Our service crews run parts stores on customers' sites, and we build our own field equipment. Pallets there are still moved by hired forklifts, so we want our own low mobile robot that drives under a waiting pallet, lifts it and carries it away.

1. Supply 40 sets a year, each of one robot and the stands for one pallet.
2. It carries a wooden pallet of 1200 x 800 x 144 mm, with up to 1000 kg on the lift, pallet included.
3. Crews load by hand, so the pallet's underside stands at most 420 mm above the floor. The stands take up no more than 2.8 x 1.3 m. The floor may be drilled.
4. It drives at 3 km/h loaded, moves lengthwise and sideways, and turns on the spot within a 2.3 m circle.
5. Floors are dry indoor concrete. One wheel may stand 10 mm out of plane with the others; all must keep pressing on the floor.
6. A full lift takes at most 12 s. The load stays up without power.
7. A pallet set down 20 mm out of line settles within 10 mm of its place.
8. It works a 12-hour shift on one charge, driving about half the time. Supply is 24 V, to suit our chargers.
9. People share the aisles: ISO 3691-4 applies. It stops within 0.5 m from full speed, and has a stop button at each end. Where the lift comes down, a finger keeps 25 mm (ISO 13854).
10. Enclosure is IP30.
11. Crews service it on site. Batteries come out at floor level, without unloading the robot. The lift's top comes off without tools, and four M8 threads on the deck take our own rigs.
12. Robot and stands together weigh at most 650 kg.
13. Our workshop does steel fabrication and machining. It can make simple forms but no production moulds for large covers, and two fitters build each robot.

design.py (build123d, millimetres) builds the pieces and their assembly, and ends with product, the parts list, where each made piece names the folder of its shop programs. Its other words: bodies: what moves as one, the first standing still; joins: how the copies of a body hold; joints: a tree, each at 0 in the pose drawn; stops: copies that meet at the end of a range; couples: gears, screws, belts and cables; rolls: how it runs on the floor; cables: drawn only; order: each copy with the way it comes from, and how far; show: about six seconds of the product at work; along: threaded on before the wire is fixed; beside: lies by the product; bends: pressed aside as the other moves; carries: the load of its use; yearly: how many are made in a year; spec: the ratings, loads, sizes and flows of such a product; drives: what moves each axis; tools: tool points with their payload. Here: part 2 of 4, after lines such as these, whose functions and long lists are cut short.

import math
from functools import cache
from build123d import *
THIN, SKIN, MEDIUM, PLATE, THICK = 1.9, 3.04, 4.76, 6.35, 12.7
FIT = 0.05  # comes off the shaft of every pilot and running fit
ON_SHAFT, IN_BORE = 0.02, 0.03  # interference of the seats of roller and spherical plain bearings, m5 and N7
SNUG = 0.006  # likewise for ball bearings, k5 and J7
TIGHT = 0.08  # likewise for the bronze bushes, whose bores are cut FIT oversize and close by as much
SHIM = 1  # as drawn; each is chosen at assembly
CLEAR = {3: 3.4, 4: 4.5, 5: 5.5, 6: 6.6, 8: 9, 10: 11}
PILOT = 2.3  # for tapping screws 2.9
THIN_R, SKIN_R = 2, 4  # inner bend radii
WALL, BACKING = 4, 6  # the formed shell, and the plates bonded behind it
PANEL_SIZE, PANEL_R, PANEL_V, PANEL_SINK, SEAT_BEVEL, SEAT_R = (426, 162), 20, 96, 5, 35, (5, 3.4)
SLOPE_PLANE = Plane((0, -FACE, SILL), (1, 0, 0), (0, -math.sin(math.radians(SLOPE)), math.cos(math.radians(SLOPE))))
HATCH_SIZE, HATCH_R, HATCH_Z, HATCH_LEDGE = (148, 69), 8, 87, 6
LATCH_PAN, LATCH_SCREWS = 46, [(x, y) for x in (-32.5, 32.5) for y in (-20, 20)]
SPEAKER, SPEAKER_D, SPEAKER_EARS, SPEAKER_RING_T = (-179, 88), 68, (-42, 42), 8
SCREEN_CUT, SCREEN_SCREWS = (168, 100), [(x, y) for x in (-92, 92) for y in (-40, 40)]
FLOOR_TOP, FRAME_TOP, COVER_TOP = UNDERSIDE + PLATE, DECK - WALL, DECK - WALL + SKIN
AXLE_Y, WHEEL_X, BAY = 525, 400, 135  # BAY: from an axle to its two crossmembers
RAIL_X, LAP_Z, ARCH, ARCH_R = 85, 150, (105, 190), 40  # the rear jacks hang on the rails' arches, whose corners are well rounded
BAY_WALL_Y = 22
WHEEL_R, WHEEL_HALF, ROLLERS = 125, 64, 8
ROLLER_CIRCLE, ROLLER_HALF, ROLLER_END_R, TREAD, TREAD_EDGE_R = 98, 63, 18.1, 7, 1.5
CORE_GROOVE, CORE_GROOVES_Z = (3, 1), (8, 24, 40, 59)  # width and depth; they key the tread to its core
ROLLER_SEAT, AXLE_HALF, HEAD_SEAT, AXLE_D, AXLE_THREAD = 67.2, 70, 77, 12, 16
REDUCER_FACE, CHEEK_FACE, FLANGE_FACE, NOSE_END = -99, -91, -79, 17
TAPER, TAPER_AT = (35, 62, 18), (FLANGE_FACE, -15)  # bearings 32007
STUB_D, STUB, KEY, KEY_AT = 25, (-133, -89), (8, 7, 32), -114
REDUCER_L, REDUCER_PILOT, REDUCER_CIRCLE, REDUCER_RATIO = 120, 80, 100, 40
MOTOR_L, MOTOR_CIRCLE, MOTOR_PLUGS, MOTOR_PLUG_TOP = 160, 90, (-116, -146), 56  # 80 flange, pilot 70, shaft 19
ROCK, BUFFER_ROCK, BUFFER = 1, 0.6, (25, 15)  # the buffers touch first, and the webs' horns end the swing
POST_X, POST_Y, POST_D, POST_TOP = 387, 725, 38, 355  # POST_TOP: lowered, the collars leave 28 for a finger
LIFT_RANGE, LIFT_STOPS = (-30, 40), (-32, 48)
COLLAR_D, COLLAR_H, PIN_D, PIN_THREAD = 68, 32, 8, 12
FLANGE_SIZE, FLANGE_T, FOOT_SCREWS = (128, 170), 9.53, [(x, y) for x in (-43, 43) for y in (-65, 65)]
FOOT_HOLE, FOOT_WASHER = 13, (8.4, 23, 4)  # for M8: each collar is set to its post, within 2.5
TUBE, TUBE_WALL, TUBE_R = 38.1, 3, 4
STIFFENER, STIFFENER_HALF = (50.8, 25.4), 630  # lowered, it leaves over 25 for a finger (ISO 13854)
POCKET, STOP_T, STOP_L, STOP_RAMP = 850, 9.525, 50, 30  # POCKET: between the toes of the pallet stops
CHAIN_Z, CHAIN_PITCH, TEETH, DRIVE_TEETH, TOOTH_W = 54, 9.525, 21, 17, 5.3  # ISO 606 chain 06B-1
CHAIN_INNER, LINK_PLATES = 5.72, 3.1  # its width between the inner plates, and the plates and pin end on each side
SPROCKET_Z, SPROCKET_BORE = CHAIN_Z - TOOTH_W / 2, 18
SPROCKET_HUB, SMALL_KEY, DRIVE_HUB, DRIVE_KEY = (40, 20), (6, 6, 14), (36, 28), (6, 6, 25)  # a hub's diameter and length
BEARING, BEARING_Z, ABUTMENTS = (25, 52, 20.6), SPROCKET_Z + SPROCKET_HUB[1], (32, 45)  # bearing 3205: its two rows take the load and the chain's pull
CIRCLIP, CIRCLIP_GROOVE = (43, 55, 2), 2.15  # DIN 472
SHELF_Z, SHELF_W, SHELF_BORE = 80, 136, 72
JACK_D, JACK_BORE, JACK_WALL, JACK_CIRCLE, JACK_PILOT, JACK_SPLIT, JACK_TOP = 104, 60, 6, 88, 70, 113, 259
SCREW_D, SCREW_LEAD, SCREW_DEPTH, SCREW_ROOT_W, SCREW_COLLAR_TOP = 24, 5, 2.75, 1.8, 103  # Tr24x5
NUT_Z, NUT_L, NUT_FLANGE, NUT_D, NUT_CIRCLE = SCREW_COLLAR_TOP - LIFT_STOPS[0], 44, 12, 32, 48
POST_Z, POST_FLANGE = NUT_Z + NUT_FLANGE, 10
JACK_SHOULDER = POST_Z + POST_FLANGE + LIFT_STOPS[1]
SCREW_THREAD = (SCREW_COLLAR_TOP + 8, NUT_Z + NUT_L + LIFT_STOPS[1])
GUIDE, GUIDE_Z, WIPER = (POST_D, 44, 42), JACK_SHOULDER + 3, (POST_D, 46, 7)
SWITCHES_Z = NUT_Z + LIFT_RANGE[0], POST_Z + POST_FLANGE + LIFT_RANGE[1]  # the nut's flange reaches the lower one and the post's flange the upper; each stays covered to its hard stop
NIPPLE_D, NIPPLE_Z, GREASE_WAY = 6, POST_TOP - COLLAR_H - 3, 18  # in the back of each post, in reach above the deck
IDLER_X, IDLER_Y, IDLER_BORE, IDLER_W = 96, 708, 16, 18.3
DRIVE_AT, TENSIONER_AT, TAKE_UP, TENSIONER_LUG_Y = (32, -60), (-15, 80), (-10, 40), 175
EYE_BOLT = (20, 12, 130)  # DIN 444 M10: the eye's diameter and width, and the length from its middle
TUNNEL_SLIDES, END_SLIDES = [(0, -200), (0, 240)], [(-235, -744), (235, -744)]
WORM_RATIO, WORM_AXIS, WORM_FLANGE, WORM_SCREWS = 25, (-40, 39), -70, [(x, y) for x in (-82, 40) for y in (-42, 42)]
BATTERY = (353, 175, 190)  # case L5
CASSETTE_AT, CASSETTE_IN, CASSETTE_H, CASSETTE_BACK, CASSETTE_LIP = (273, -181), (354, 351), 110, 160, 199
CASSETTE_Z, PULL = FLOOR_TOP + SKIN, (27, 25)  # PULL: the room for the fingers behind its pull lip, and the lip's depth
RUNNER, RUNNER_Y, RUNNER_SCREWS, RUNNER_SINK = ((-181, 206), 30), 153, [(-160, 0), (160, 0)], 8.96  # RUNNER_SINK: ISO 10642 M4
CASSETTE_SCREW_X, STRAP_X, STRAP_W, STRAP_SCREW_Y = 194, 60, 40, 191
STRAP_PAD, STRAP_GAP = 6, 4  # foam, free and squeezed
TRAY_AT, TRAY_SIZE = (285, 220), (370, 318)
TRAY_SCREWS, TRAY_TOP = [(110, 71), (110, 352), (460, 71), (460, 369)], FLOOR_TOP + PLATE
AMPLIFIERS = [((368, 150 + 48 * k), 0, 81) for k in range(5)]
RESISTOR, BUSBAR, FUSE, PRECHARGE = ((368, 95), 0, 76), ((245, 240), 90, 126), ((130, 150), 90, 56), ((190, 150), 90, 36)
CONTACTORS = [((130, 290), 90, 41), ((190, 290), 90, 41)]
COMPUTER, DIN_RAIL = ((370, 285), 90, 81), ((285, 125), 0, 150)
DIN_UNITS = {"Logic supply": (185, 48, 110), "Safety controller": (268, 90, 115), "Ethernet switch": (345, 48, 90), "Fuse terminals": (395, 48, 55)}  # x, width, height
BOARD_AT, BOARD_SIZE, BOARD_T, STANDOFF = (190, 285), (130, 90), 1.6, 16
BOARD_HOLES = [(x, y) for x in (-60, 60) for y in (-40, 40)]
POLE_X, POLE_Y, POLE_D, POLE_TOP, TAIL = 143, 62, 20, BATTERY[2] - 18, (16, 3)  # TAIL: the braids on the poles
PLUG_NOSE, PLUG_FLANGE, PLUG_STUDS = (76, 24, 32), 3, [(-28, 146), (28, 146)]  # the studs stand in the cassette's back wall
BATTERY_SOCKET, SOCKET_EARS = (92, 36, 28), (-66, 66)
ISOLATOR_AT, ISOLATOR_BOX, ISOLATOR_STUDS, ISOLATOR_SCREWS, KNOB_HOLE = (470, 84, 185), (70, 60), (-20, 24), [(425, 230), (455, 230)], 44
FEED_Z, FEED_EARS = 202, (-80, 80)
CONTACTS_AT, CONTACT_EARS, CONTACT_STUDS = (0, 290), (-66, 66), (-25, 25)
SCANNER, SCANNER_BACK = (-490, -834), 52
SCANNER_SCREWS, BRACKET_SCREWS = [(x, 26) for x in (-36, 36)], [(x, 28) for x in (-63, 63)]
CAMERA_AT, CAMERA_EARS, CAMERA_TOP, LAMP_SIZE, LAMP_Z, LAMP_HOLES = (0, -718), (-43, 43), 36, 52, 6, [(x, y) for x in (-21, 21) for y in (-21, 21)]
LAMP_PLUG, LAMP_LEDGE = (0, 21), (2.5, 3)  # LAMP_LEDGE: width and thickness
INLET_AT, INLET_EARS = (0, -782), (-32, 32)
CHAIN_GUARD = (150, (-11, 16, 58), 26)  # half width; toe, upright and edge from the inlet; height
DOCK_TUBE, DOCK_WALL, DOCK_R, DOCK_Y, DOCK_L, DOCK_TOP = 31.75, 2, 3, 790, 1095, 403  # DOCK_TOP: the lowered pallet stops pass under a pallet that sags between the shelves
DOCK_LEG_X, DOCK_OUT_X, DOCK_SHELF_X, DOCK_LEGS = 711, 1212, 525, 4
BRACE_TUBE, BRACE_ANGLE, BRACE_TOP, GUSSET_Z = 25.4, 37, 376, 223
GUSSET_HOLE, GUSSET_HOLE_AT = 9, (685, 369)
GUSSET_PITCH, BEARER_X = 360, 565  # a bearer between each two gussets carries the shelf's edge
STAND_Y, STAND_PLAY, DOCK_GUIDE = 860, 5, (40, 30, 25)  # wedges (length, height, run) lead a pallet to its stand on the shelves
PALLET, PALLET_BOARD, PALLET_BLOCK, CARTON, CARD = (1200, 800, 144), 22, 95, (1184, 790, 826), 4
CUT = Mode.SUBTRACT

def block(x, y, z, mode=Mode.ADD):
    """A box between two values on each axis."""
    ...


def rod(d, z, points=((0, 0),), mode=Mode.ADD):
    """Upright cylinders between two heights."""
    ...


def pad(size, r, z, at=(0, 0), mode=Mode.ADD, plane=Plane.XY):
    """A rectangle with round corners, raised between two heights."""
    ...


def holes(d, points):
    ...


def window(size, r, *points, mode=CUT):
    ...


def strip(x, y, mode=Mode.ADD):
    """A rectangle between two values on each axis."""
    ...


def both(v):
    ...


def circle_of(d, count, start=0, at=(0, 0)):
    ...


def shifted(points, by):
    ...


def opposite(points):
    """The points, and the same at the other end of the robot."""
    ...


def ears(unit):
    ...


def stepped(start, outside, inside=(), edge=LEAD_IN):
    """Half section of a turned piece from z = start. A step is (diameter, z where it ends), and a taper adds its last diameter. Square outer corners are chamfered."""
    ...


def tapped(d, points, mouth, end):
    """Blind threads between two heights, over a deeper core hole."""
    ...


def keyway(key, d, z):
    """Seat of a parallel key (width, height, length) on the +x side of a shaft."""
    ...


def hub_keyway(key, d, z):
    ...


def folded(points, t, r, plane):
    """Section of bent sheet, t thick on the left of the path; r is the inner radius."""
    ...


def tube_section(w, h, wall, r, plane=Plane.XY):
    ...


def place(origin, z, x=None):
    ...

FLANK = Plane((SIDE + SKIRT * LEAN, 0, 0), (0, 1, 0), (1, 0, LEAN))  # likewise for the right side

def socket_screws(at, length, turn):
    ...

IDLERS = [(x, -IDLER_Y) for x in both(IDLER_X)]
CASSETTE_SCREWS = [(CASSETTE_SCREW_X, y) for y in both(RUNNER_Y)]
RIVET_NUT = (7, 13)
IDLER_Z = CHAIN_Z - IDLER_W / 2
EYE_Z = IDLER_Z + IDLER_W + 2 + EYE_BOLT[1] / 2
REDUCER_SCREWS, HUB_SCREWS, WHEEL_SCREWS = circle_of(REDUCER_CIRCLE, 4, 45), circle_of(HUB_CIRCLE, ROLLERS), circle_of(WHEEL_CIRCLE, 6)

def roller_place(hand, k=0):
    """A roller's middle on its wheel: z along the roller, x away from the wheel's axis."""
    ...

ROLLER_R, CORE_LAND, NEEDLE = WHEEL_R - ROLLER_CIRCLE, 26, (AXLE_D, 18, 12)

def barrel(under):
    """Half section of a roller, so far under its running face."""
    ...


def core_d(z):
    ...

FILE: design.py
@cache
def core_blank():
    width, depth = CORE_GROOVE
    with BuildPart() as part:
        revolve(barrel(TREAD), Axis.Z)
        rod(CORE_LAND, both(ROLLER_HALF))  # the mould shuts on this land
        with BuildSketch(Plane.XZ):
            for z in [v for z in CORE_GROOVES_Z for v in both(z)]:
                strip((core_d(z) / 2 - depth, ROLLER_R), (z - width / 2, z + width / 2))
        revolve(axis=Axis.Z, mode=CUT)
    return part.part


@cache
def make_roller_core():
    with BuildPart() as part:
        add(core_blank())
        rod(NEEDLE[1], both(ROLLER_HALF), mode=CUT)
        chamfer(part.edges().filter_by(GeomType.CIRCLE).filter_by(lambda e: abs(e.radius - NEEDLE[1] / 2) < 0.01), 0.3)
    return part.part


@cache
def make_roller_tread():
    with BuildPart() as part:
        revolve(barrel(0), Axis.Z)
        add(core_blank(), mode=CUT)
    return part.part


@cache
def make_roller_axle():
    with BuildPart() as part:
        revolve(stepped(-AXLE_HALF, [(AXLE_D - 0.03, AXLE_HALF)], edge=0.3), Axis.Z)
        for way in both(1):
            tapped(8, [(0, 0)], way * AXLE_HALF, way * (AXLE_HALF - AXLE_THREAD))
    return part.part


# ================================================================ lift; z is the height above the floor
JACK_SCREWS, NUT_SCREWS = circle_of(JACK_CIRCLE, 4, 45), circle_of(NUT_CIRCLE, 4)  # the nut's screws pass beside the lower limit switch
SCREW_FOOT, SMALL_KEY_Z, DRIVE_KEY_Z = SPROCKET_Z + 0.65, SPROCKET_Z + SPROCKET_HUB[1] / 2, SPROCKET_Z + DRIVE_HUB[1] / 2
JACK_SEAT, JACK_FLANGE_TOP, PIN_Z = SHELF_Z + THICK + SHIM, JACK_SPLIT + 10, POST_TOP - COLLAR_H / 2  # a shim under each of its screws sets a jack upright
BEARING_TOP = BEARING_Z + BEARING[2]
SCREW_ROOT, NUT_BORE = SCREW_D - 2 * SCREW_DEPTH, SCREW_D - SCREW_LEAD
THREAD_START = SCREW_COLLAR_TOP + 3  # where the groove's middle crosses +x


def thread_groove(root, beyond):
    """One turn of a 30 degree trapezoidal groove, from its root's radius to a radius past the crest."""
    wide = SCREW_ROOT_W / 2 + abs(beyond - root) * math.tan(math.radians(15))
    with BuildPart() as groove:
        with BuildLine() as path:
            Helix(SCREW_LEAD, SCREW_LEAD, root)
        with BuildSketch(Plane.XZ):
            Polygon((root, -SCREW_ROOT_W / 2), (beyond, -wide), (beyond, wide), (root, SCREW_ROOT_W / 2), align=None)
        sweep(path=path.line, is_frenet=True)
    return groove.part


def lift_screw_section():
    return stepped(SCREW_FOOT, [(SPROCKET_BORE - 0.03, BEARING_Z + 0.3), (BEARING[0] + SNUG, BEARING_TOP), (ABUTMENTS[0], SCREW_COLLAR_TOP),
                                (SCREW_ROOT - 0.5, SCREW_THREAD[0]), (SCREW_D, SCREW_THREAD[1] - 3), (SCREW_D, SCREW_THREAD[1], SCREW_D - 6)])


@cache
def make_lift_screw():
    groove = thread_groove(SCREW_ROOT / 2, SCREW_D / 2 + 0.4)
    with BuildPart() as part:
        revolve(lift_screw_section(), Axis.Z)
        for z in range(THREAD_START, SCREW_THREAD[1] + 2, SCREW_LEAD):
            with Locations((0, 0, z)):
                add(groove, mode=CUT)
        keyway(SMALL_KEY, SPROCKET_BORE, SMALL_KEY_Z)
        tapped(6, [(0, 0)], SCREW_FOOT, SCREW_FOOT + 16)
    return part.part


def lift_nut_section():
    top = NUT_Z + NUT_L
    return stepped(NUT_Z, [(JACK_BORE - 0.15, POST_Z), (NUT_D - FIT, top)], [(NUT_BORE + 6, NUT_Z + 3, NUT_BORE), (NUT_BORE, top - 3), (NUT_BORE, top, NUT_BORE + 6)])


@cache
def make_lift_nut():  # its flange slides in the jack body as the lower guide
    groove = thread_groove(NUT_BORE / 2 + SCREW_DEPTH, NUT_BORE / 2 - 0.4)
    with BuildPart() as part:
        revolve(lift_nut_section(), Axis.Z)
        for z in range(THREAD_START + 4 * SCREW_LEAD, NUT_Z + NUT_L, SCREW_LEAD):
            with Locations((0, 0, z + SCREW_LEAD / 2)):
                add(groove, mode=CUT)
        rod(CLEAR[5], (NUT_Z, POST_Z), NUT_SCREWS, CUT)
    return part.part


POST_BORE_END = SCREW_THREAD[1] - LIFT_STOPS[0] + 3


def cross_hole(d, reach, z=PIN_Z):
    with Locations(Plane.XZ):
        rod(d, reach, [(0, z)], CUT)


@cache
def make_post():
    with BuildPart() as part:
        revolve(stepped(POST_Z, [(JACK_BORE - 1, POST_Z + POST_FLANGE), (POST_D - 0.1, POST_TOP)], edge=1), Axis.Z)
        rod(NUT_D, (POST_Z, NUT_Z + NUT_L + 1), mode=CUT)
        rod(SCREW_D + 2, (POST_Z, POST_BORE_END), mode=CUT)
        rod(5, (POST_Z, POST_Z + POST_FLANGE), NUT_SCREWS, CUT)
        cross_hole(PIN_D + 0.2, both(POST_D))
        rod(GREASE_WAY, (POST_Z, NIPPLE_Z + NIPPLE_D), mode=CUT)  # grease runs down the screw into the nut
        cross_hole(NIPPLE_D, (-POST_D, 0), NIPPLE_Z)
    return part.part


def switch_hole(z):
    """M8x1, for a limit switch or as a vent."""
    with Locations(Plane.YZ):
        rod(8, (0, JACK_D), [(0, z)], CUT)


@cache
def make_jack_base():
    with BuildPart() as part:
        revolve(stepped(BEARING_Z - 4, [(SHELF_BORE, JACK_SEAT), (JACK_D, JACK_SPLIT), (JACK_PILOT - FIT, JACK_SPLIT + 2.5)],
                        [(ABUTMENTS[1], BEARING_Z), (BEARING[1] - SNUG, BEARING_TOP + 5), (JACK_BORE, JACK_SPLIT + 2.5)]), Axis.Z)
        rod(CIRCLIP[1], (BEARING_TOP, BEARING_TOP + CIRCLIP_GROOVE), mode=CUT)
        rod(CLEAR[6], (JACK_SEAT, JACK_SPLIT), JACK_SCREWS, CUT)
        switch_hole(SWITCHES_Z[0])
    return part.part


@cache
def make_jack_body():
    with BuildPart() as part:
        revolve(stepped(JACK_SPLIT, [(JACK_D, JACK_FLANGE_TOP), (JACK_BORE + 2 * JACK_WALL, JACK_TOP)],
                        [(JACK_PILOT, JACK_SPLIT + 3), (JACK_BORE, JACK_SHOULDER), (POST_D + 1, GUIDE_Z), (GUIDE[1], GUIDE_Z + GUIDE[2]), (WIPER[1], JACK_TOP)]), Axis.Z)
        rod(CLEAR[6], (JACK_SPLIT, JACK_FLANGE_TOP), JACK_SCREWS, CUT)
        switch_hole(SWITCHES_Z[1])
    return part.part


@cache
def make_guide_bush():
    with BuildPart() as part:
        revolve(stepped(0, [(GUIDE[1] + TIGHT, GUIDE[2])], [(GUIDE[0] + FIT, GUIDE[2])]), Axis.Z)
    return part.part


@cache
def make_idler_stud():
    top = IDLER_Z + IDLER_W - 0.3
    with BuildPart() as part:
        revolve(stepped(FLOOR_TOP, [(36, FLOOR_TOP + 3), (23, IDLER_Z), (IDLER_BORE - 0.03, top)], [(10.5, top)], 0.3), Axis.Z)
    return part.part


@cache
def make_collar():
    with BuildPart() as part:
        revolve(stepped(POST_TOP - COLLAR_H, [(COLLAR_D, POST_TOP)], [(POST_D + 0.3, POST_TOP)], 1), Axis.Z)
        cross_hole(PIN_THREAD, (0, COLLAR_D))  # M12x1.5 for the plunger
    return part.part


def flange(t, hole):
    with BuildPart() as part:
        with BuildSketch():
            RectangleRounded(*FLANGE_SIZE, 3)
            holes(hole, FOOT_SCREWS)
        extrude(amount=t)
    return part.part


@cache
def make_collar_flange():
    return flange(FLANGE_T, 8)


@cache
def make_platform_foot():
    return flange(PLATE, FOOT_HOLE)


def tube(size, wall, r, length):
    """Square tube along z, about its middle."""
    with BuildPart() as part:
        extrude(tube_section(size, size, wall, r), amount=length / 2, both=True)
    return part.part


@cache
def make_cross_tube():
    return tube(TUBE, TUBE_WALL, TUBE_R, 2 * (POST_X + TUBE / 2 - SKIN))


@cache
def make_platform_rail():
    return tube(TUBE, TUBE_WALL, TUBE_R, 2 * POST_Y - TUBE)


@cache
def make_rail_stiffener():
    with BuildPart() as part:
        extrude(tube_section(*STIFFENER, TUBE_WALL, TUBE_R), amount=STIFFENER_HALF, both=True)
        for way in both(1):
            split(bisect_by=Plane((0, 0, way * (STIFFENER_HALF - STIFFENER[1] / 2)), z_dir=(0, 1, -way)))
    return part.part


@cache
def make_tube_cap():
    with BuildPart() as part:
        pad((TUBE - 2, TUBE - 2), TUBE_R - 1, (0, SKIN))
    return part.part


@cache
def make_pallet_stop():
    """Flat bar along z, with y upward; its toe is at z = 0."""
    with BuildPart() as part:
        block(both(TUBE / 2), both(STOP_T / 2), (0, STOP_L))
        split(bisect_by=Plane((0, -STOP_T / 2, 0), z_dir=(0, -math.cos(math.radians(STOP_RAMP)), math.sin(math.radians(STOP_RAMP)))))
    return part.part


# ================================================================ cassettes, trays and brackets, all
CASSETTE_HALF, STRAP_TOP = [v / 2 + THIN for v in CASSETTE_IN], THIN + BATTERY[2] + STRAP_GAP


@cache
def make_cassette():
    (x, y), relief, low = CASSETTE_HALF, 8, CASSETTE_H - THIN
    with BuildPart() as part:
        extrude(folded([(-CASSETTE_LIP, low), (-y, low), (-y, 0), (y, 0), (y, low), (CASSETTE_LIP, low)], THIN, THIN_R, Plane.YZ), amount=x - relief, both=True)
        extrude(folded([(-x, CASSETTE_BACK), (-x, 0), (x, 0), (x, low), (x + PULL[0], low), (x + PULL[0], low - PULL[1])], THIN, THIN_R, Plane.XZ), amount=110, both=True)
        for v in both(RUNNER_Y):  # ears: the front ones are screwed down, and the rear ones stop it against the rail
            pad((CASSETTE_SCREW_X + 9 - RUNNER[0][0], 32), 4, (0, THIN), ((CASSETTE_SCREW_X + 9 + RUNNER[0][0]) / 2, v))
        rod(CLEAR[6], (0, THIN), CASSETTE_SCREWS, CUT)
        rod(6.4, (low, CASSETTE_H), [(STRAP_X, v) for v in both(STRAP_SCREW_Y)], CUT)
        with Locations(Plane.YZ):
            rod(5, (-x, THIN - x), PLUG_STUDS, CUT)
    return part.part


@cache
def make_cassette_runner():
    with BuildPart() as part:
        pad((RUNNER[0][1] - RUNNER[0][0], RUNNER[1]), 3, (0, SKIN), (sum(RUNNER[0]) / 2, 0))
        rod(CLEAR[6], (0, SKIN), [(CASSETTE_SCREW_X, 0)], CUT)
        with Locations(*[(x, y, SKIN) for x, y in RUNNER_SCREWS]):
            CounterSinkHole(CLEAR[4] / 2, RUNNER_SINK / 2, SKIN, 90)
    return part.part


@cache
def make_battery_strap():
    y = CASSETTE_IN[1] / 2
    with BuildPart() as part:
        extrude(folded([(-CASSETTE_LIP, CASSETTE_H), (-y, CASSETTE_H), (-y, STRAP_TOP), (y, STRAP_TOP), (y, CASSETTE_H), (CASSETTE_LIP, CASSETTE_H)], THIN, THIN_R, Plane.YZ), amount=STRAP_W / 2, both=True)
        rod(CLEAR[5], (CASSETTE_H, STRAP_TOP), [(0, v) for v in both(STRAP_SCREW_Y)], CUT)
    return part.part


POWER_UNITS = [*AMPLIFIERS, RESISTOR, BUSBAR, FUSE, PRECHARGE, *CONTACTORS]


def tray(units, standoffs=()):
    with BuildPart() as part:
        with BuildSketch():
            window(TRAY_SIZE, 6, TRAY_AT, mode=Mode.ADD)
            holes(CLEAR[5], TRAY_SCREWS)
            holes(4, [p for unit in units for p in ears(unit)])
            if standoffs:
                holes(4.2, standoffs)
        extrude(amount=PLATE)
    return part.part


@cache
def make_power_tray():
    return tray(POWER_UNITS)


@cache
def make_control_tray():
    return tray([COMPUTER, DIN_RAIL], shifted(BOARD_HOLES, BOARD_AT))


@cache
def make_chain_guard():
    """It keeps a hand in the open hatch from the chain and its idlers."""
    half, (toe, upright, edge), high = CHAIN_GUARD
    with BuildPart() as part:
        extrude(folded([(toe, 0), (upright, 0), (upright, high), (edge, high)], THIN, THIN_R, Plane.YZ), amount=half, both=True)
        rod(CLEAR[5], (0, THIN), [(x, 0) for x in INLET_EARS], CUT)
        pad((LAMP_SIZE + 12,) * 2, 6, (high, high + THIN), (0, CAMERA_AT[1] - INLET_AT[1]), CUT)
    return part.part


@cache
def make_scanner_bracket():
    back = SCANNER_BACK + SKIN
    with BuildPart() as part:
        extrude(folded([(14, 0), (back, 0), (back, 40)], SKIN, SKIN_R, Plane.YZ), amount=73, both=True)
        rod(CLEAR[6], (0, SKIN), BRACKET_SCREWS, CUT)
        with Locations(Plane.XZ):
            rod(CLEAR[5], (-back, -SCANNER_BACK), SCANNER_SCREWS, CUT)
    return part.part


CAMERA_SCREWS = [(x, 0) for x in both(19)]


@cache
def make_camera_holder():
    room = LAMP_SIZE + 2
    with BuildPart() as part:
        pad((2 * CAMERA_EARS[1] + 16, 30), 6, (0, WALL))
        pad((room + 6, room + 6), 6, (0, CAMERA_TOP))
        pad((room, room), 3, (0, CAMERA_TOP - WALL), mode=CUT)
        ledge = LAMP_Z, LAMP_Z + LAMP_LEDGE[1]  # the lamp board's rim lies on it all round
        pad((room, room), 3, ledge)
        pad((room - 2 * LAMP_LEDGE[0],) * 2, 3, ledge, mode=CUT)
        rod(8, (LAMP_Z, CAMERA_TOP - 1), LAMP_HOLES)
        rod(PILOT, (LAMP_Z, LAMP_Z + 11), LAMP_HOLES, CUT)
        rod(8, (CAMERA_TOP - 11, CAMERA_TOP - 1), CAMERA_SCREWS)
        rod(PILOT, (CAMERA_TOP - 11, CAMERA_TOP), CAMERA_SCREWS, CUT)
        rod(22, (0, CAMERA_TOP), mode=CUT)
        pad((14, 9), 2, (CAMERA_TOP - WALL, CAMERA_TOP), LAMP_PLUG, CUT)  # the lamp's plug passes here
        rod(CLEAR[5], (0, WALL), [(x, 0) for x in CAMERA_EARS], CUT)
    return part.part


LAMP_WINDOW = 23


@cache
def make_lamp_board():
    with BuildPart() as part:
        with BuildSketch():
            RectangleRounded(LAMP_SIZE, LAMP_SIZE, 3)
            holes(LAMP_WINDOW, [(0, 0)])
            holes(3.2, [(x, -y) for x, y in LAMP_HOLES])
        extrude(amount=BOARD_T)
    return part.part


@cache
def make_controller_board():
    with BuildPart() as part:
        with BuildSketch():
            RectangleRounded(*BOARD_SIZE, 3)
            holes(3.2, BOARD_HOLES)
        extrude(amount=BOARD_T)
    return part.part


# ================================================================ dock
DOCK_IN, DOCK_OUT = DOCK_LEG_X + DOCK_TUBE / 2, DOCK_OUT_X - DOCK_TUBE / 2
DOCK_RAIL_TOP, DOCK_PLATE_Z, DOCK_PLATE = DOCK_TOP - SKIN, DOCK_TUBE - DOCK_R - SKIN, (DOCK_OUT - DOCK_IN, DOCK_L - 2 * DOCK_TUBE)
ANCHOR_HOLE, ANCHORS = 14, [(DOCK_PLATE[0] / 2 - 30, y) for y in (*both(DOCK_PLATE[1] / 2 - 40), 0)]  # M12
BRACE_L = (BRACE_TOP - DOCK_TUBE) / math.sin(math.radians(BRACE_ANGLE))


@cache
def make_dock_rail():
    return tube(DOCK_TUBE, DOCK_WALL, DOCK_R, DOCK_L)


@cache
def make_dock_cap():
    with BuildPart() as part:
        pad((DOCK_TUBE - 2,) * 2, DOCK_R - 1, (0, SKIN))
    return part.part


@cache
def make_dock_leg():
    return tube(DOCK_TUBE, DOCK_WALL, DOCK_R, DOCK_RAIL_TOP - 2 * DOCK_TUBE)


@cache
def make_dock_foot():
    return tube(DOCK_TUBE, DOCK_WALL, DOCK_R, DOCK_OUT - DOCK_IN)


@cache
def make_dock_bearer():
    return tube(DOCK_TUBE, DOCK_WALL, DOCK_R, GUSSET_PITCH - SKIN)


@cache
def make_anchor_spacer():  # an anchor clamps the plate through it
    return tube(DOCK_TUBE, DOCK_WALL, DOCK_R, DOCK_PLATE_Z)


@cache
def make_dock_brace():
    sin, cos = math.sin(math.radians(BRACE_ANGLE)), math.cos(math.radians(BRACE_ANGLE))
    with BuildPart() as part:
        extrude(tube_section(BRACE_TUBE, BRACE_TUBE, DOCK_WALL, DOCK_R, Plane.XY.offset(-BRACE_TUBE)), amount=BRACE_L + 2 * BRACE_TUBE)
        split(bisect_by=Plane((0, 0, 0), z_dir=(cos, 0, sin)))
        split(bisect_by=Plane((0, 0, BRACE_L), z_dir=(sin, 0, -cos)))
    return part.part


@cache
def make_dock_gusset():
    leg = DOCK_LEG_X - DOCK_TUBE / 2
    with BuildPart() as part:
        with BuildSketch():
            Polygon((leg, GUSSET_Z), (leg, DOCK_RAIL_TOP), (DOCK_SHELF_X, DOCK_RAIL_TOP), (DOCK_SHELF_X, DOCK_RAIL_TOP - 8), (leg - 5, GUSSET_Z), align=None)
            holes(GUSSET_HOLE, [GUSSET_HOLE_AT])
        extrude(amount=SKIN)
    return part.part


@cache
def make_dock_guide():
    length, high, run = DOCK_GUIDE
    with BuildPart() as part:
        with BuildSketch():
            Polygon((0, 0), (length, 0), (length, high), (run, high), align=None)
        extrude(amount=THICK)
    return part.part


@cache
def make_dock_shelf():
    with BuildPart() as part:
        pad((DOCK_IN - DOCK_R - DOCK_SHELF_X, DOCK_L), 3, (0, SKIN))
    return part.part


@cache
def make_dock_plate():
    with BuildPart() as part:
        with BuildSketch():
            Rectangle(*DOCK_PLATE)
            holes(ANCHOR_HOLE, ANCHORS)
        extrude(amount=SKIN)
    return part.part


# ================================================================ standard parts
HEADS = {"ISO4762": {3: (5.5, 3), 4: (7, 4), 5: (8.5, 5), 6: (10, 6), 8: (13, 8), 10: (16, 10)},
         "ISO7380": {4: (7.6, 2.2), 5: (9.5, 2.75), 6: (10.5, 3.3), 8: (14, 4.4), 10: (17.5, 5.5)}}


def hexagon(across, z, mode=Mode.ADD):
    with BuildSketch(Plane.XY.offset(z[0])) as outline:
        RegularPolygon(across / 2, 6, major_radius=False)
    extrude(outline.sketch, amount=z[1] - z[0], mode=mode)


@cache
def make_screw(name):
    standard, size = name.split()
    d, length = map(float, size.lstrip("M").split("x"))
    with BuildPart() as part:
        if standard == "ISO10642":
            revolve(stepped(-length, [(d, -0.62 * d), (d, 0, 2.24 * d)], edge=0), Axis.Z)
            hexagon(0.6 * d, (-0.38 * d, 0), CUT)
        elif standard == "TAPPING":
            revolve(stepped(-length, [(0.6, 2.3 - length, d), (d, 0), (5.5, 1.4), (5.5, 2.4, 3.6)], edge=0), Axis.Z)
            hexagon(2, (1, 2.4), CUT)
        else:
            head, high = HEADS[standard][d]
            top = [(head, high)] if standard == "ISO4762" else [(head, 0.15 * high), (head, 0.55 * high, 0.83 * head), (0.83 * head, high, 0.45 * head)]
            revolve(stepped(-length, [(d, 0), *top], edge=0), Axis.Z)
            hexagon(d * (0.8 if standard == "ISO4762" else 0.6), (0.45 * high, high), CUT)
    return part.part


@cache
def make_ring(bore, outside, width):
    """Washers, seals, wipers, inserts and bearing rings."""
    with BuildPart() as part:
        revolve(stepped(0, [(outside, width)], [(bore, width)], 0), Axis.Z)
    return part.part


@cache
def make_nut(d, across, high, crown=0):
    with BuildPart() as part:
        hexagon(across, (0, high))
        if crown:
            rod(across - 1, (high, high + crown))
        rod(d, (0, high + crown), mode=CUT)
    return part.part


@cache
def make_slotted_nut(d, outside, high):
    with BuildPart() as part:
        revolve(stepped(0, [(outside, high)], [(d, high)], 0), Axis.Z)
        with PolarLocations(outside / 2, 4):
            Box(3.6, 5, 2 * high, mode=CUT)
    return part.part


@cache
def make_insert(d, length):
    with BuildPart() as part:
        revolve(stepped(-length, [(d + 1, 0)], [(d, 0)], 0), Axis.Z)
    return part.part


@cache
def make_clinch_nut():
    with BuildPart() as part:
        revolve(stepped(-0.9, [(6.4, 0), (8.7, 2)], [(5, 2)], 0), Axis.Z)
    return part.part


@cache
def make_pin(d, length):
    """Dowels and clinch studs."""
    with BuildPart() as part:
        revolve(stepped(0, [(d, length)]), Axis.Z)
    return part.part


@cache
def make_circlip():
    with BuildPart() as part:
        revolve(stepped(0, [CIRCLIP[1:]], [(CIRCLIP[0] + 4, CIRCLIP[2])], 0), Axis.Z)
        lugs = [p for angle in both(22) for p in circle_of(CIRCLIP[0] + 2, 1, angle)]
        rod(6, (0, CIRCLIP[2]), lugs)
        rod(2.5, (0, CIRCLIP[2]), lugs, CUT)
        block((0, CIRCLIP[1]), both(6), (0, CIRCLIP[2]), CUT)
    return part.part


@cache
def make_tensioner_bolt():
    with BuildPart() as part:
        revolve(stepped(-60, [(10, 0), (22.3, 1), (22.3, 3.8, 17), (17, 5.8, 6)], edge=0), Axis.Z)
        pad((10.4, 10.4), 1, (-4, 0))
    return part.part


@cache
def make_eye_bolt():
    eye, width, length = EYE_BOLT
    with BuildPart() as part:
        rod(eye, both(width / 2))
        with Locations(Plane.XZ):
            rod(10, (-length, 0))
        rod(10.1, both(width / 2), mode=CUT)
    return part.part


@cache
def make_grease_nipple():
    with BuildPart() as part:
        revolve(stepped(-7, [(NIPPLE_D, 0)], [(1.5, -1.5), (1.5, 0, 4.5)], 0), Axis.Z)
        block(both(NIPPLE_D), both(0.4), (-1, 0), CUT)
    return part.part


@cache
def make_strip(width, length, t):
    """Self-adhesive rubber or foam."""
    with BuildPart() as part:
        block(both(width / 2), both(length / 2), (0, t))
    return part.part


@cache
def make_key(key):
    with BuildPart() as part:
        with BuildSketch(Plane.YZ):
            SlotOverall(key[2], key[0], rotation=90)
        extrude(amount=key[1])
    return part.part


@cache
def make_taper_cup():
    with BuildPart() as part:
        revolve(stepped(0, [(TAPER[1], TAPER[2])], [(52, TAPER[2], 58)]), Axis.Z)
    return part.part


@cache
def make_taper_cone():
    with BuildPart() as part:
        revolve(stepped(0, [(51.9, TAPER[2], 57.9)], [(TAPER[0], TAPER[2])]), Axis.Z)
    return part.part


@cache
def make_roller_bearing():
    with BuildPart() as part:
        revolve(stepped(-NEEDLE[2], [(NEEDLE[1] + IN_BORE, 0), (24, 4)], [(NEEDLE[0], 4)], 0), Axis.Z)  # a drawn cup is oversize
    return part.part


@cache
def make_grommet(d, blind=False):
    with BuildPart() as part:
        revolve(stepped(-SKIN - 2, [(d + 3, -SKIN), (d, 0), (d + 6, 2)], [(d - 8, 0), (0, 2)] if blind else [(d - 8, 2)], 0), Axis.Z)
    return part.part


@cache
def make_edging(size, r, at):
    """A channel strip round a cable window."""
    with BuildPart() as part:
        for z in (-1.5, PLATE):
            pad([v + 8 for v in size], r + 4, (z, z + 1.5), at)
        pad(size, r, (0, PLATE), at)
        pad([v - 3 for v in size], r - 1.5, (-1.5, PLATE + 1.5), at, CUT)
    return part.part


@cache
def make_rivet_nut():  # without the bead that is upset behind the wall
    with BuildPart() as part:
        revolve(stepped(-RIVET_NUT[1], [(RIVET_NUT[0], 0)], [(5, -6), (5.4, 0)], 0), Axis.Z)
    return part.part


@cache
def make_buffer():
    with BuildPart() as part:
        revolve(stepped(-18, [(6, 0), (BUFFER[0], BUFFER[1])], edge=0), Axis.Z)
    return part.part


# ================================================================ bought drives, all
MOTOR_SCREWS, MOTOR_KEY, INPUT_ROOM = circle_of(MOTOR_CIRCLE, 4, 45), (6, 6, 25), [(34.1, 18), (42.1, 28), (34.1, 42)]


@cache
def make_motor():
    with BuildPart() as part:
        pad((80, 80), 8, (-98, 0))  # stator
        pad((78, 78), 8, (-132, -98))  # brake
        pad((74, 74), 8, (-MOTOR_L, -132))  # encoder cap
        for x, y in MOTOR_SCREWS:
            pad((24, 24), 6, (-MOTOR_L, -8), (x + math.copysign(5.5, x), y + math.copysign(5.5, y)), CUT)
        rod(70 - FIT, (0, 3))
        with Locations(Plane.YZ):
            rod(16, (-MOTOR_PLUG_TOP, -30), [(0, z) for z in MOTOR_PLUGS])
        rod(CLEAR[6], (-8, 0), MOTOR_SCREWS, CUT)
        revolve(stepped(-150, [(15.1, -130), (55, -110), (15.1, -92), (41, -12), (20.1, 3)], edge=0), Axis.Z, mode=CUT)
    return part.part


@cache
def make_motor_rotor():
    with BuildPart() as part:
        revolve(stepped(-149, [(15, -124), (54, -116), (15, -91), (40, -13), (20, 3), (19, 35)], edge=0), Axis.Z)  # with its brake disc
        block((0, 12), both(MOTOR_KEY[0] / 2), (7, 7 + MOTOR_KEY[2]))
    return part.part


def motor_seat():
    """The pilot and threads that take the motor, whose flange lies at z = 0."""
    rod(70, (0, 4), mode=CUT)
    rod(6, (0, 14), MOTOR_SCREWS, CUT)


def input_hub(nose):
    revolve(stepped(4.5, [(34, 18.1), (42, 27.9), (34, 40), *nose], edge=0), Axis.Z)  # with its bearing
    rod(19, (4.5, 36), mode=CUT)
    hub_keyway(MOTOR_KEY, 19, (4.5, 36))


@cache
def make_reducer():
    with BuildPart() as part:
        pad((80, 80), 8, (0, 30))
        revolve(stepped(30, [(115, REDUCER_L), (REDUCER_PILOT - FIT, REDUCER_L + 4)], edge=1), Axis.Z)
        motor_seat()
        revolve(stepped(4, [*INPUT_ROOM, (81, 76), (45.1, REDUCER_L + 4)], edge=0), Axis.Z, mode=CUT)
        rod(8, (REDUCER_L - 18, REDUCER_L), REDUCER_SCREWS, CUT)
    return part.part


@cache
def make_reducer_input():
    with BuildPart() as part:
        input_hub([(12, 54)])
    return part.part


@cache
def make_reducer_output():
    bottom = REDUCER_L + STUB[0] - REDUCER_FACE - 2
    with BuildPart() as part:
        revolve(stepped(54.5, [(80, 75.9), (45, REDUCER_L + 6)], edge=0), Axis.Z)
        rod(STUB_D, (bottom, REDUCER_L + 6), mode=CUT)
        hub_keyway(KEY, STUB_D, (bottom, REDUCER_L + 6))
    return part.part


WORM_Z = SHELF_Z + PLATE
WORM_INPUT = place((WORM_AXIS[0], WORM_FLANGE, WORM_Z + WORM_AXIS[1]), (0, 1, 0), (0, 0, -1))


@cache
def make_worm_gearbox():
    top = WORM_Z + 2 * WORM_AXIS[1]
    with BuildPart() as worm_room:
        revolve(stepped(4, [*INPUT_ROOM, (22.1, 111)], edge=0), Axis.Z)
    with BuildPart() as part:
        pad((142, 104), 8, (WORM_Z, WORM_Z + 6), (-21, 0))
        rod(98, (WORM_Z, top))
        pad((64, 100), 8, (WORM_Z, top), (WORM_AXIS[0], 0))
        rod(SHELF_BORE, (SHELF_Z, WORM_Z))
        rod(CLEAR[6], (WORM_Z, WORM_Z + 6), WORM_SCREWS, CUT)
        pad((80, 80), 8, (0, 15), plane=Plane(WORM_INPUT))
        with Locations(WORM_INPUT):
            rod(56, (15, 32))
            motor_seat()
        add(WORM_INPUT * worm_room.part, mode=CUT)
        revolve(stepped(SHELF_Z, [(25.1, WORM_Z + 28), (58, WORM_Z + 50), (25.1, top - 5)], edge=0), Axis.Z, mode=CUT)
    return part.part


@cache
def make_worm():
    with BuildPart() as part:
        input_hub([(22, 110)])
    return part.part


@cache
def make_worm_output():
    with BuildPart() as part:
        revolve(stepped(SCREW_FOOT, [(SPROCKET_BORE - 0.03, SPROCKET_Z + DRIVE_HUB[1]), (25, WORM_Z + 28.1), (57, WORM_Z + 49.9), (25, WORM_Z + 72)], edge=0), Axis.Z)
        keyway(DRIVE_KEY, SPROCKET_BORE, DRIVE_KEY_Z)
        rod(6, (SCREW_FOOT, SCREW_FOOT + 16), mode=CUT)
    return part.part


def pitch_r(count):
    return CHAIN_PITCH / 2 / math.sin(math.pi / count)


def teeth(count):
    with BuildSketch(Plane.XY.offset(SPROCKET_Z)) as wheel:
        Circle(pitch_r(count) + 2.2)
        with PolarLocations(pitch_r(count), count):
            Circle(3.25, mode=CUT)
            Polygon((-1.4, -2.93), (3, -4.9), (3, 4.9), (-1.4, 2.93), align=None, mode=CUT)
    return wheel.sketch


@cache
def make_sprocket(count, hub):
    top = SPROCKET_Z + hub[1]
    with BuildPart() as part:
        extrude(teeth(count), amount=TOOTH_W)
        revolve(stepped(SPROCKET_Z, [(hub[0], top - 1.5), (ABUTMENTS[0], top)], edge=0), Axis.Z)
        rod(SPROCKET_BORE, (SPROCKET_Z, top), mode=CUT)
        hub_keyway(SMALL_KEY, SPROCKET_BORE, (SPROCKET_Z, top))
    return part.part


@cache
def make_idler():
    with BuildPart() as part:
        extrude(teeth(TEETH), amount=TOOTH_W)
        rod(44, (CHAIN_Z - 6, CHAIN_Z + 6))
        rod(25.1, (IDLER_Z, IDLER_Z + IDLER_W), mode=CUT)
    return part.part


# the wheels of the chain in its order, each with its pitch radius, which is negative where the chain turns clockwise
CHAIN_R = pitch_r(TEETH)
CHAIN_WHEELS = [((-POST_X, -POST_Y), CHAIN_R), ((POST_X, -POST_Y), CHAIN_R), ((IDLER_X, -IDLER_Y), -CHAIN_R), (TENSIONER_AT, -CHAIN_R), (DRIVE_AT, pitch_r(DRIVE_TEETH)),
                ((IDLER_X, IDLER_Y), -CHAIN_R), ((POST_X, POST_Y), CHAIN_R), ((-POST_X, POST_Y), CHAIN_R), ((-IDLER_X, IDLER_Y), -CHAIN_R), ((-IDLER_X, -IDLER_Y), -CHAIN_R)]


def chain_spans(out):
    """The straight runs of the chain, so far outside its pitch line."""
    spans = []
    for (a, r_a), (b, r_b) in zip(CHAIN_WHEELS, CHAIN_WHEELS[1:] + CHAIN_WHEELS[:1]):
        across = Vector(*b) - Vector(*a)
        angle = math.atan2(across.Y, across.X) - math.asin((r_b - r_a) / across.length)
        left = Vector(-math.sin(angle), math.cos(angle))
        spans.append((Vector(*a) - left * (r_a + out), Vector(*b) - left * (r_b + out)))
    return spans


@cache
def make_chain():
    """It hangs on the teeth by its upper plates, with its side play below them. Its link plates are two bands, and its rollers a web between them."""
    upper = SPROCKET_Z + TOOTH_W
    lower = upper - CHAIN_INNER
    with BuildPart() as part:
        with BuildSketch(*[Plane.XY.offset(z) for z in (lower - LINK_PLATES, upper)]):
            for out, mode in ((4.1, Mode.ADD), (-4.1, CUT)):
                spans = chain_spans(out)
                with BuildLine():
                    for (a, b), (c, _) in zip(spans, spans[1:] + spans[:1]):
                        Line(a, b)
                        TangentArc(b, c, tangent=b - a)
                make_face(mode=mode)
        extrude(amount=LINK_PLATES)
        with BuildSketch(Plane.XY.offset(lower)):
            for a, b in chain_spans(0):
                with Locations(Location((a + b) / 2, math.degrees(math.atan2(b.Y - a.Y, b.X - a.X)))):
                    Rectangle((b - a).length - 44, 4)
        extrude(amount=CHAIN_INNER)
    return part.part


SWITCH_L, SWITCH_GAP, PLUNGER_REACH = 45, 0.5, 22.5


@cache
def make_limit_switch():
    with BuildPart() as part:
        rod(8, (0, SWITCH_L))
    return part.part


@cache
def make_cassette_catch():
    """It stops a cassette by a strap screw's head, while it still stands on its runners; pulled, it lets the cassette onto a trolley."""
    with BuildPart() as part:
        revolve(stepped(-PLUNGER_REACH, [(PIN_D, -14.5), (PIN_THREAD, 0), (9, 14), (18, 24)], edge=0), Axis.Z)
        hexagon(14, (0, 5))
    return part.part

@cache
def make_lock_pin():
    with BuildPart() as part:
        revolve(stepped(-PLUNGER_REACH, [(PIN_D, -14.5), (PIN_THREAD, 0), (9, 8)], edge=0), Axis.Z)
        hexagon(16, (0, 4))
        with Locations(Pos(13, -2, 6.5) * Rot(12, 0, -10)):
            Torus(13, 1.2)
    return part.part


# ================================================================ bought panel fittings; the panel's face is z = 0
@cache
def make_stop_button():
    with BuildPart() as part:
        revolve(stepped(-38, [(20, -14), (22, 1), (29, 13), (26, 28)], edge=0), Axis.Z)
    return part.part


@cache
def make_stop_head():
    with BuildPart() as part:
        rod(40, (28, 42))
        fillet(part.edges().group_by(Axis.Z)[-1], 6)
    return part.part


@cache
def make_beacon_base():
    with BuildPart() as part:
        revolve(stepped(-22, [(22, 0), (80, 16)]), Axis.Z)
    return part.part


@cache
def make_beacon_lens():
    with BuildPart() as part:
        rod(82, (16, 52))
        fillet(part.edges().group_by(Axis.Z)[-1], 22)
    return part.part


@cache
def make_push_button():
    with BuildPart() as part:
        revolve(stepped(-28, [(16, 0), (19, 2.5), (13, 4)]), Axis.Z)
    return part.part


@cache
def make_main_switch():
    with BuildPart() as part:
        revolve(stepped(-38, [(20, -14), (22, 0), (30, 12)]), Axis.Z)
        pad((8, 30), 3, (12, 26))
    return part.part


@cache
def make_brake_release():
    with BuildPart() as part:
        revolve(stepped(-38, [(20, -14), (22, 0), (28, 12)]), Axis.Z)
        block(both(1), both(4), (4, 12), CUT)
    return part.part


def cover_pins(length):
    return [(x, 32) for x in both(length / 2 - 16)]


@cache
def make_socket(length):
    """Bulkhead housing with its insert and two locking levers."""
    with BuildPart() as part:
        pad((length + 20, 43), 4, (0, 4))
        pad((length, 43), 5, (4, 27))
        pad((length - 12, 34), 3, (-14, 0))
        rod(CLEAR[4], (0, 4), socket_screws((0, 0), length, 0), CUT)
        for way in both(1):
            for y in both(23):
                pad((42, 15), 7, (y - 1.6, y + 1.6), (way * (length / 2 - 2), 22), plane=Plane.XZ)
            with Locations(Plane.XZ):
                rod(9, both(23), [(way * (length / 2 + 14), 23)])
        with Locations(Plane.XZ):  # the levers' hooks
            for y in both(23):
                rod(10, (y - 1.6, y + 1.6), cover_pins(length))
                rod(4, (y - 1.6, y + 1.6), cover_pins(length), CUT)
    return part.part


@cache
def make_socket_cover(length):
    with BuildPart() as part:
        pad((length, 42), 5, (27, 44))
        fillet(part.edges().group_by(Axis.Z)[-1], 2.5)
        with Locations(Plane.XZ):
            rod(4, both(25), cover_pins(length))
    return part.part


@cache
def make_aerial(knee, way):
    """A rod on a swivel, above its bulkhead socket."""
    with BuildPart() as part:
        revolve(stepped(-12, [(6, 0), (8, 7), (10, knee)], edge=0), Axis.Z)
        with Locations((0, 0, knee)):
            Sphere(5.4)
        with Locations(place((0, 0, knee), way)):
            Cone(4.6, 3.2, 64, align=(Align.CENTER, Align.CENTER, Align.MIN))
    return part.part


@cache
def make_screen():
    with BuildPart() as part:
        pad((196, 114), 6, (0, 5))
        pad([v - 1 for v in SCREEN_CUT], 3, (-28, 0))
        pad((154, 86), 1, (4, 5), mode=CUT)
        rod(CLEAR[4], (0, 5), SCREEN_SCREWS, CUT)
    return part.part


@cache
def make_speaker():
    with BuildPart() as part:
        revolve(stepped(-38, [(42, -22), (42, -16, SPEAKER_D - 0.6), (SPEAKER_D - 0.6, 0)]), Axis.Z)
        pad((2 * SPEAKER_EARS[1] + 8, 10), 4, (-WALL - SPEAKER_RING_T - 2, -WALL - SPEAKER_RING_T))
        rod(CLEAR[3], (-WALL - SPEAKER_RING_T - 2, -WALL - SPEAKER_RING_T), [(x, 0) for x in SPEAKER_EARS], CUT)
    return part.part


LATCH_DEPTH, LATCH_FLOOR = 15, 8
LATCH_PLAY = 0.8  # under the ring's bar, so that the cam passes behind a frame of any stock thickness


@cache
def make_latch():
    with BuildPart() as part:
        pad((75, 57), 4, (0, 1.5))
        rod(LATCH_PAN, (1 - LATCH_DEPTH, 0))
        rod(LATCH_PAN - 3, (-LATCH_FLOOR, 1.5), mode=CUT)
        pad((46, 5), 2, (0.5, 1.5), (0, 21), CUT)
        rod(10.1, (-LATCH_DEPTH, 0), mode=CUT)
        rod(CLEAR[3], (0, 1.5), LATCH_SCREWS, CUT)
    return part.part


@cache
def make_latch_ring():
    with BuildPart() as part:
        rod(10, (-LATCH_DEPTH, -1))
        pad((32, 7), 2, (LATCH_PLAY - LATCH_FLOOR, -1))
        with Locations((0, 0, -3.5)):
            Torus(16.5, 2.8)
        pad((6, 6), 1, (-LATCH_DEPTH - 2.8, -LATCH_DEPTH))
        rod(4, (-LATCH_DEPTH - 3, -LATCH_DEPTH + 7), mode=CUT)
    return part.part


@cache
def make_latch_cam():
    reach = HATCH_SIZE[1] / 2 - 1
    with BuildPart() as part:
        block(both(6), both(reach), (-LATCH_DEPTH - 3, -WALL - BACKING))
        block(both(6), both(reach - 6), (-LATCH_DEPTH, 0), CUT)
        pad((6.1, 6.1), 1, (-LATCH_DEPTH - 3, 0), mode=CUT)
    return part.part


# ================================================================ bought sensors and electrics
SCANNER_Z = (7.5, 40)  # its housing, above the floor plate


@cache
def make_scanner():
    with BuildPart() as part:
        rod(94, SCANNER_Z)
        pad((102, SCANNER_BACK + 8), 6, SCANNER_Z, (0, SCANNER_BACK / 2 - 4))
        with Locations(Plane.XZ):
            rod(5, (-SCANNER_BACK, 9 - SCANNER_BACK), SCANNER_SCREWS, CUT)
    return part.part


SCANNER_PLUG = (16, 40)  # in its blind sector


@cache
def make_scanner_optics():
    low = SCANNER_Z[1]
    with BuildPart() as part:
        revolve(stepped(low, [(92, low + 6), (92, low + 9, 60), (54, low + 16), (54, low + 58, 84), (86, low + 70)]), Axis.Z)
        pad((100, SCANNER_BACK), 6, (low, low + 6), (0, SCANNER_BACK / 2 - 1))
        rod(14, (low, low + 22), [SCANNER_PLUG])
    return part.part


@cache
def make_camera():
    with BuildPart() as part:
        pad((46, 29), 3, (0, 2))
        pad((29, 29), 3, (2, 42))
        rod(20, (-26, 0))
        rod(CLEAR[3], (0, 2), CAMERA_SCREWS, CUT)
    return part.part


BATTERY_POSTS, POLE_PAIR = [(x, POLE_Y) for x in both(POLE_X)], [(0, y) for y in both(BATTERY[1] / 2 - POLE_Y)]


@cache
def make_battery():
    with BuildPart() as part:
        pad(BATTERY[:2], 6, (0, BATTERY[2]))
        chamfer([*part.edges().group_by(Axis.Z)[0], *part.edges().group_by(Axis.Z)[-1]], 3)
        for x, y in BATTERY_POSTS:
            pad((90, 70), 6, (BATTERY[2] - 26, BATTERY[2]), (x + math.copysign(10, x), y + 10), CUT)
        rod(POLE_D, (BATTERY[2] - 26, POLE_TOP), BATTERY_POSTS)
        rod(8, (POLE_TOP - 14, POLE_TOP), BATTERY_POSTS, CUT)
    return part.part


def tails(reach):
    """Two insulated braids from a pair of poles, toward -x; they let the blocks move."""
    with BuildSketch() as braids:
        for _, y in POLE_PAIR:
            strip((-reach, 0), [y + v for v in both(TAIL[0] / 2)])
        with Locations(*POLE_PAIR):
            Circle(TAIL[0] / 2)
        holes(CLEAR[8], POLE_PAIR)
    extrude(braids.sketch, amount=TAIL[1])


@cache
def make_cassette_fuse():  # it is the link between the two blocks
    with BuildPart() as part:
        pad((18, 70), 3, (-7, 13), (-24, 0))
        tails(16)
    return part.part


@cache
def make_battery_plug():  # it mates as the cassette slides home
    wall, middle, studs = CASSETTE_HALF[0] - POLE_X, TAIL[1] / 2, shifted(PLUG_STUDS, (0, -THIN - POLE_TOP))
    with BuildPart() as part:
        pad(PLUG_NOSE[:2], 4, (-wall - PLUG_NOSE[2], -wall), (0, middle), plane=Plane.YZ)
        chamfer(part.edges().group_by(Axis.X)[0], 2)
        pad((PLUG_NOSE[0] + 6, 52), 4, (-wall - PLUG_FLANGE, -wall), (0, middle - 13), plane=Plane.YZ)
        with Locations(Plane.YZ):
            rod(CLEAR[5], (-wall - PLUG_FLANGE, -wall), studs, CUT)
        tails(wall)
    return part.part


@cache
def make_pole_cap():
    with BuildPart() as part:
        revolve(stepped(-6, [(26, TAIL[1] + 10)], [(POLE_D + 1, TAIL[1] + 0.5), (12.6, TAIL[1] + 8), (0, TAIL[1] + 10)], 0), Axis.Z)
        block((-POLE_D, 0), both(TAIL[0] / 2 + 0.5), (-6, TAIL[1] + 0.5), CUT)
    return part.part


def eared(unit, width, high):
    """The body of a unit that stands on two ears."""
    reach = unit[2]
    pad((2 * reach + 12, width), 3, (0, 2))
    pad((2 * reach - 12, width), 3, (2, high))
    rod(CLEAR[4], (0, 2), [(x, 0) for x in both(reach)], CUT)


AMPLIFIER_TOP, AMPLIFIER_PLUGS, STUD_Z = 112, {"encoder": -60, "motor": -36, "bus in": -12, "bus out": 12, "stop in": 36, "stop out": 60}, 70


@cache
def make_amplifier():
    with BuildPart() as part:
        eared(AMPLIFIERS[0], 40, AMPLIFIER_TOP - 12)
        for k in range(8):
            block((-58 + 16 * k, -50 + 16 * k), (12, 20), (8, AMPLIFIER_TOP), CUT)  # fins
        for x in AMPLIFIER_PLUGS.values():
            pad((18, 16), 2, (AMPLIFIER_TOP - 12, AMPLIFIER_TOP), (x, 0))
    return part.part


@cache
def make_unit(unit, width, high, studs=()):
    with BuildPart() as part:
        eared(unit, width, high)
        if studs:
            rod(16, (high, STUD_Z + 8), [(x, 0) for x in studs])
    return part.part


FUSE_STUDS, CONTACTOR_STUDS, BUSBAR_STUDS = both(30), both(18), (-105, 32)


@cache
def make_computer():
    with BuildPart() as part:
        eared(COMPUTER, 150, 60)
        for k in range(11):
            block(both(70), (-63 + 12 * k, -57 + 12 * k), (48, 60), CUT)
    return part.part


@cache
def make_din_rail():  # EN 60715 top-hat rail 35 x 7.5
    with BuildPart() as part:
        with BuildSketch(Plane.YZ):
            strip(both(13.5), (0, 7.5))
            strip(both(17.5), (6.5, 7.5))
            strip(both(12.5), (1, 7.5), CUT)
        extrude(amount=DIN_RAIL[2] + 10, both=True)
        rod(CLEAR[4], (0, 1), [(x, 0) for x in both(DIN_RAIL[2])], CUT)
    return part.part


@cache
def make_din_unit(name):
    _, width, high = DIN_UNITS[name]
    with BuildPart() as part:
        pad((width, 96), 2, (4, high))
        block(both(width), both(17.5), (6.5, 7.5), CUT)
        block(both(width), both(16.7), (0, 6.5), CUT)  # catches under the rail's lips
        for y in both(42):
            block(both(width), (y - 6, y + 6), (high - 20, high), CUT)
    return part.part


@cache
def make_battery_socket():
    depth = RAIL_X - CASSETTE_AT[0] + CASSETTE_HALF[0] + PLUG_NOSE[2]
    with BuildPart() as part:
        pad(BATTERY_SOCKET[:2], 5, (0, BATTERY_SOCKET[2]))
        pad((2 * SOCKET_EARS[1] + 18, 20), 5, (0, 4))
        pad([v + 0.6 for v in PLUG_NOSE[:2]], 4.3, (0, depth), mode=CUT)
        chamfer(part.edges(Select.LAST).group_by(Axis.Z)[0], 3)
        rod(CLEAR[5], (0, 4), [(x, 0) for x in SOCKET_EARS], CUT)
    return part.part


@cache
def make_isolator():  # z points out through the side cover, and its foot lies on the bay wall
    (size, depth), wall = ISOLATOR_BOX, BAY_WALL_Y + MEDIUM - ISOLATOR_AT[1]
    screws = [(z - ISOLATOR_AT[2], x - ISOLATOR_AT[0]) for x, z in ISOLATOR_SCREWS]
    with BuildPart() as part:
        pad((size, size), 6, (-depth, 0))
        block((wall, 0), both(size / 2 - 10), (8 - depth, -8))
        block((wall, wall + 4), (-size / 2, screws[0][0] + 9), (4 - depth, -4))
        with Locations(Plane.YZ):
            rod(CLEAR[5], (wall, wall + 4), screws, CUT)
        rod(16, (-depth - 16, -depth), [(0, y) for y in ISOLATOR_STUDS])
        rod(KNOB_HOLE - 4, (0, 14))
        pad((10, KNOB_HOLE - 6), 4, (14, 28))
    return part.part


FEED_DEPTH = 20


@cache
def make_feed_through():
    with BuildPart() as part:
        pad((2 * FEED_EARS[1] + 12, 30), 3, (0, 2))
        pad((2 * FEED_EARS[1] - 14, 30), 3, (2, FEED_DEPTH))
        rod(CLEAR[4], (0, 2), [(x, 0) for x in FEED_EARS], CUT)
    return part.part


@cache
def make_charging_contacts():  # z points down
    with BuildPart() as part:
        pad((2 * CONTACT_EARS[1] + 18, 60), 5, (0, 4))
        for x in CONTACT_STUDS:
            pad((40, 50), 4, (4, 10), (x, 0))
        rod(14, (-24, 0), [(x, 0) for x in CONTACT_STUDS])
        rod(CLEAR[6], (0, 4), [(x, 0) for x in CONTACT_EARS], CUT)
    return part.part


INLET_Z = HATCH_Z - FLOOR_TOP - THIN


@cache
def make_inlet(width):
    with BuildPart() as part:
        pad((2 * INLET_EARS[1] + 14, 22), 3, (0, 3))
        block(both(16), both(8), (3, INLET_Z))
        pad((width, 26), 3, (-20, 20), (0, INLET_Z), plane=Plane.XZ)
        pad((width - 8, 16), 2, (8, 20), (0, INLET_Z), CUT, Plane.XZ)
        rod(CLEAR[5], (0, 3), [(x, 0) for x in INLET_EARS], CUT)
    return part.part


@cache
def make_tube_plug():
    with BuildPart() as part:
        pad((DOCK_TUBE, DOCK_TUBE), DOCK_R, (0, 5))
        pad((DOCK_TUBE - 2 * DOCK_WALL,) * 2, DOCK_R - DOCK_WALL, (-14, 0))
    return part.part


@cache
def make_jig_plug():
    with BuildPart() as part:
        revolve(stepped(-PLATE, [(CLEAR[6], 0), (10, 1.5)], edge=0.3), Axis.Z)
    return part.part


@cache
def make_pallet():
    (length, width, high), t = PALLET, PALLET_BOARD
    xs, ys = [(x - PALLET_BLOCK / 2, x + PALLET_BLOCK / 2) for x in (*both((length - PALLET_BLOCK) / 2), 0)], [(y - 50, y + 50) for y in (*both(width / 2 - 50), 0)]
    with BuildPart() as part:
        for y in ys:
            block(both(length / 2), y, (0, t))
            for x in xs:
                block(x, y, (t, high - 2 * t))
        for x in xs:
            block(x, both(width / 2), (high - 2 * t, high - t))
        for k in range(5):
            y = (k - 2) * (width - 120) / 4
            block(both(length / 2), (y - 60, y + 60), (high - t, high))
    return part.part


@cache
def make_carton():
    with BuildPart() as part:
        pad(CARTON[:2], 8, (0, CARTON[2]))
        pad([v - 2 * CARD for v in CARTON[:2]], 8 - CARD, (CARD, CARTON[2] - CARD), mode=CUT)
    return part.part


# ================================================================ where each copy stands
def on(places, *steps):
    return [p * s for p in places for s in steps]


def spots(points, z=0, turn=Location()):
    return [Pos(*p, z) * turn for p in points]


def up(z):
    return Pos(0, 0, z)


HERE, HALF_TURN, OVER = Location(), Rot(0, 0, 180), Rot(180, 0, 0)
ENDS = [HERE, HALF_TURN]  # near and far end; also right and left side
CORNERS = [(1, -1), (-1, -1), (1, 1), (-1, 1)]
WHEELS = ["front right", "front left", "rear right", "rear left"]
DRIVES = [place((x * WHEEL_X, y * AXLE_Y, WHEEL_R), (x, 0, 0), (0, 0, -1)) for x, y in CORNERS]
HANDS = [-x * y for x, y in CORNERS]  # the top rollers point at the robot's middle
ROLLER_PLACES = [drive * roller_place(hand, k) for drive, hand in zip(DRIVES, HANDS) for k in range(ROLLERS)]
MOTORS = [*on(DRIVES, up(REDUCER_FACE - REDUCER_L)), Pos(*DRIVE_AT) * WORM_INPUT]
ROCKER = on([Pos(0, AXLE_Y)], *ENDS)
PIVOTS = on(ROCKER, place((0, 0, WHEEL_R), (0, -1, 0), (1, 0, 0)))
POSTS = [Pos(x * POST_X, y * POST_Y) for x, y in CORNERS]
JACKS = [post * Rot(0, 0, math.degrees(math.atan2(y, -x))) for post, (x, y) in zip(POSTS, CORNERS)]
COLLARS = [post * ENDS[y > 0] for post, (x, y) in zip(POSTS, CORNERS)]
LIFT_DRIVE, IDLER_PLACES = [Pos(*DRIVE_AT)], spots([*opposite(IDLERS), TENSIONER_AT])
SPROCKETS, FIXED_IDLERS, TENSIONER = POSTS + LIFT_DRIVE, IDLER_PLACES[:4], IDLER_PLACES[4:]
TENSIONER_LUG = [place((TENSIONER_AT[0], TENSIONER_LUG_Y + PLATE, EYE_Z), (0, 1, 0), (1, 0, 0))]
SLIDES = spots(TUNNEL_SLIDES, FLOOR_TOP) + on(ENDS, *spots(END_SLIDES, FLOOR_TOP))
PANELS = on(ENDS, SLOPE_PLANE.location * up(SKIN - PANEL_SINK))
NEAR, FAR, FLANKS = PANELS[:1], PANELS[1:], on(ENDS, FLANK.location)
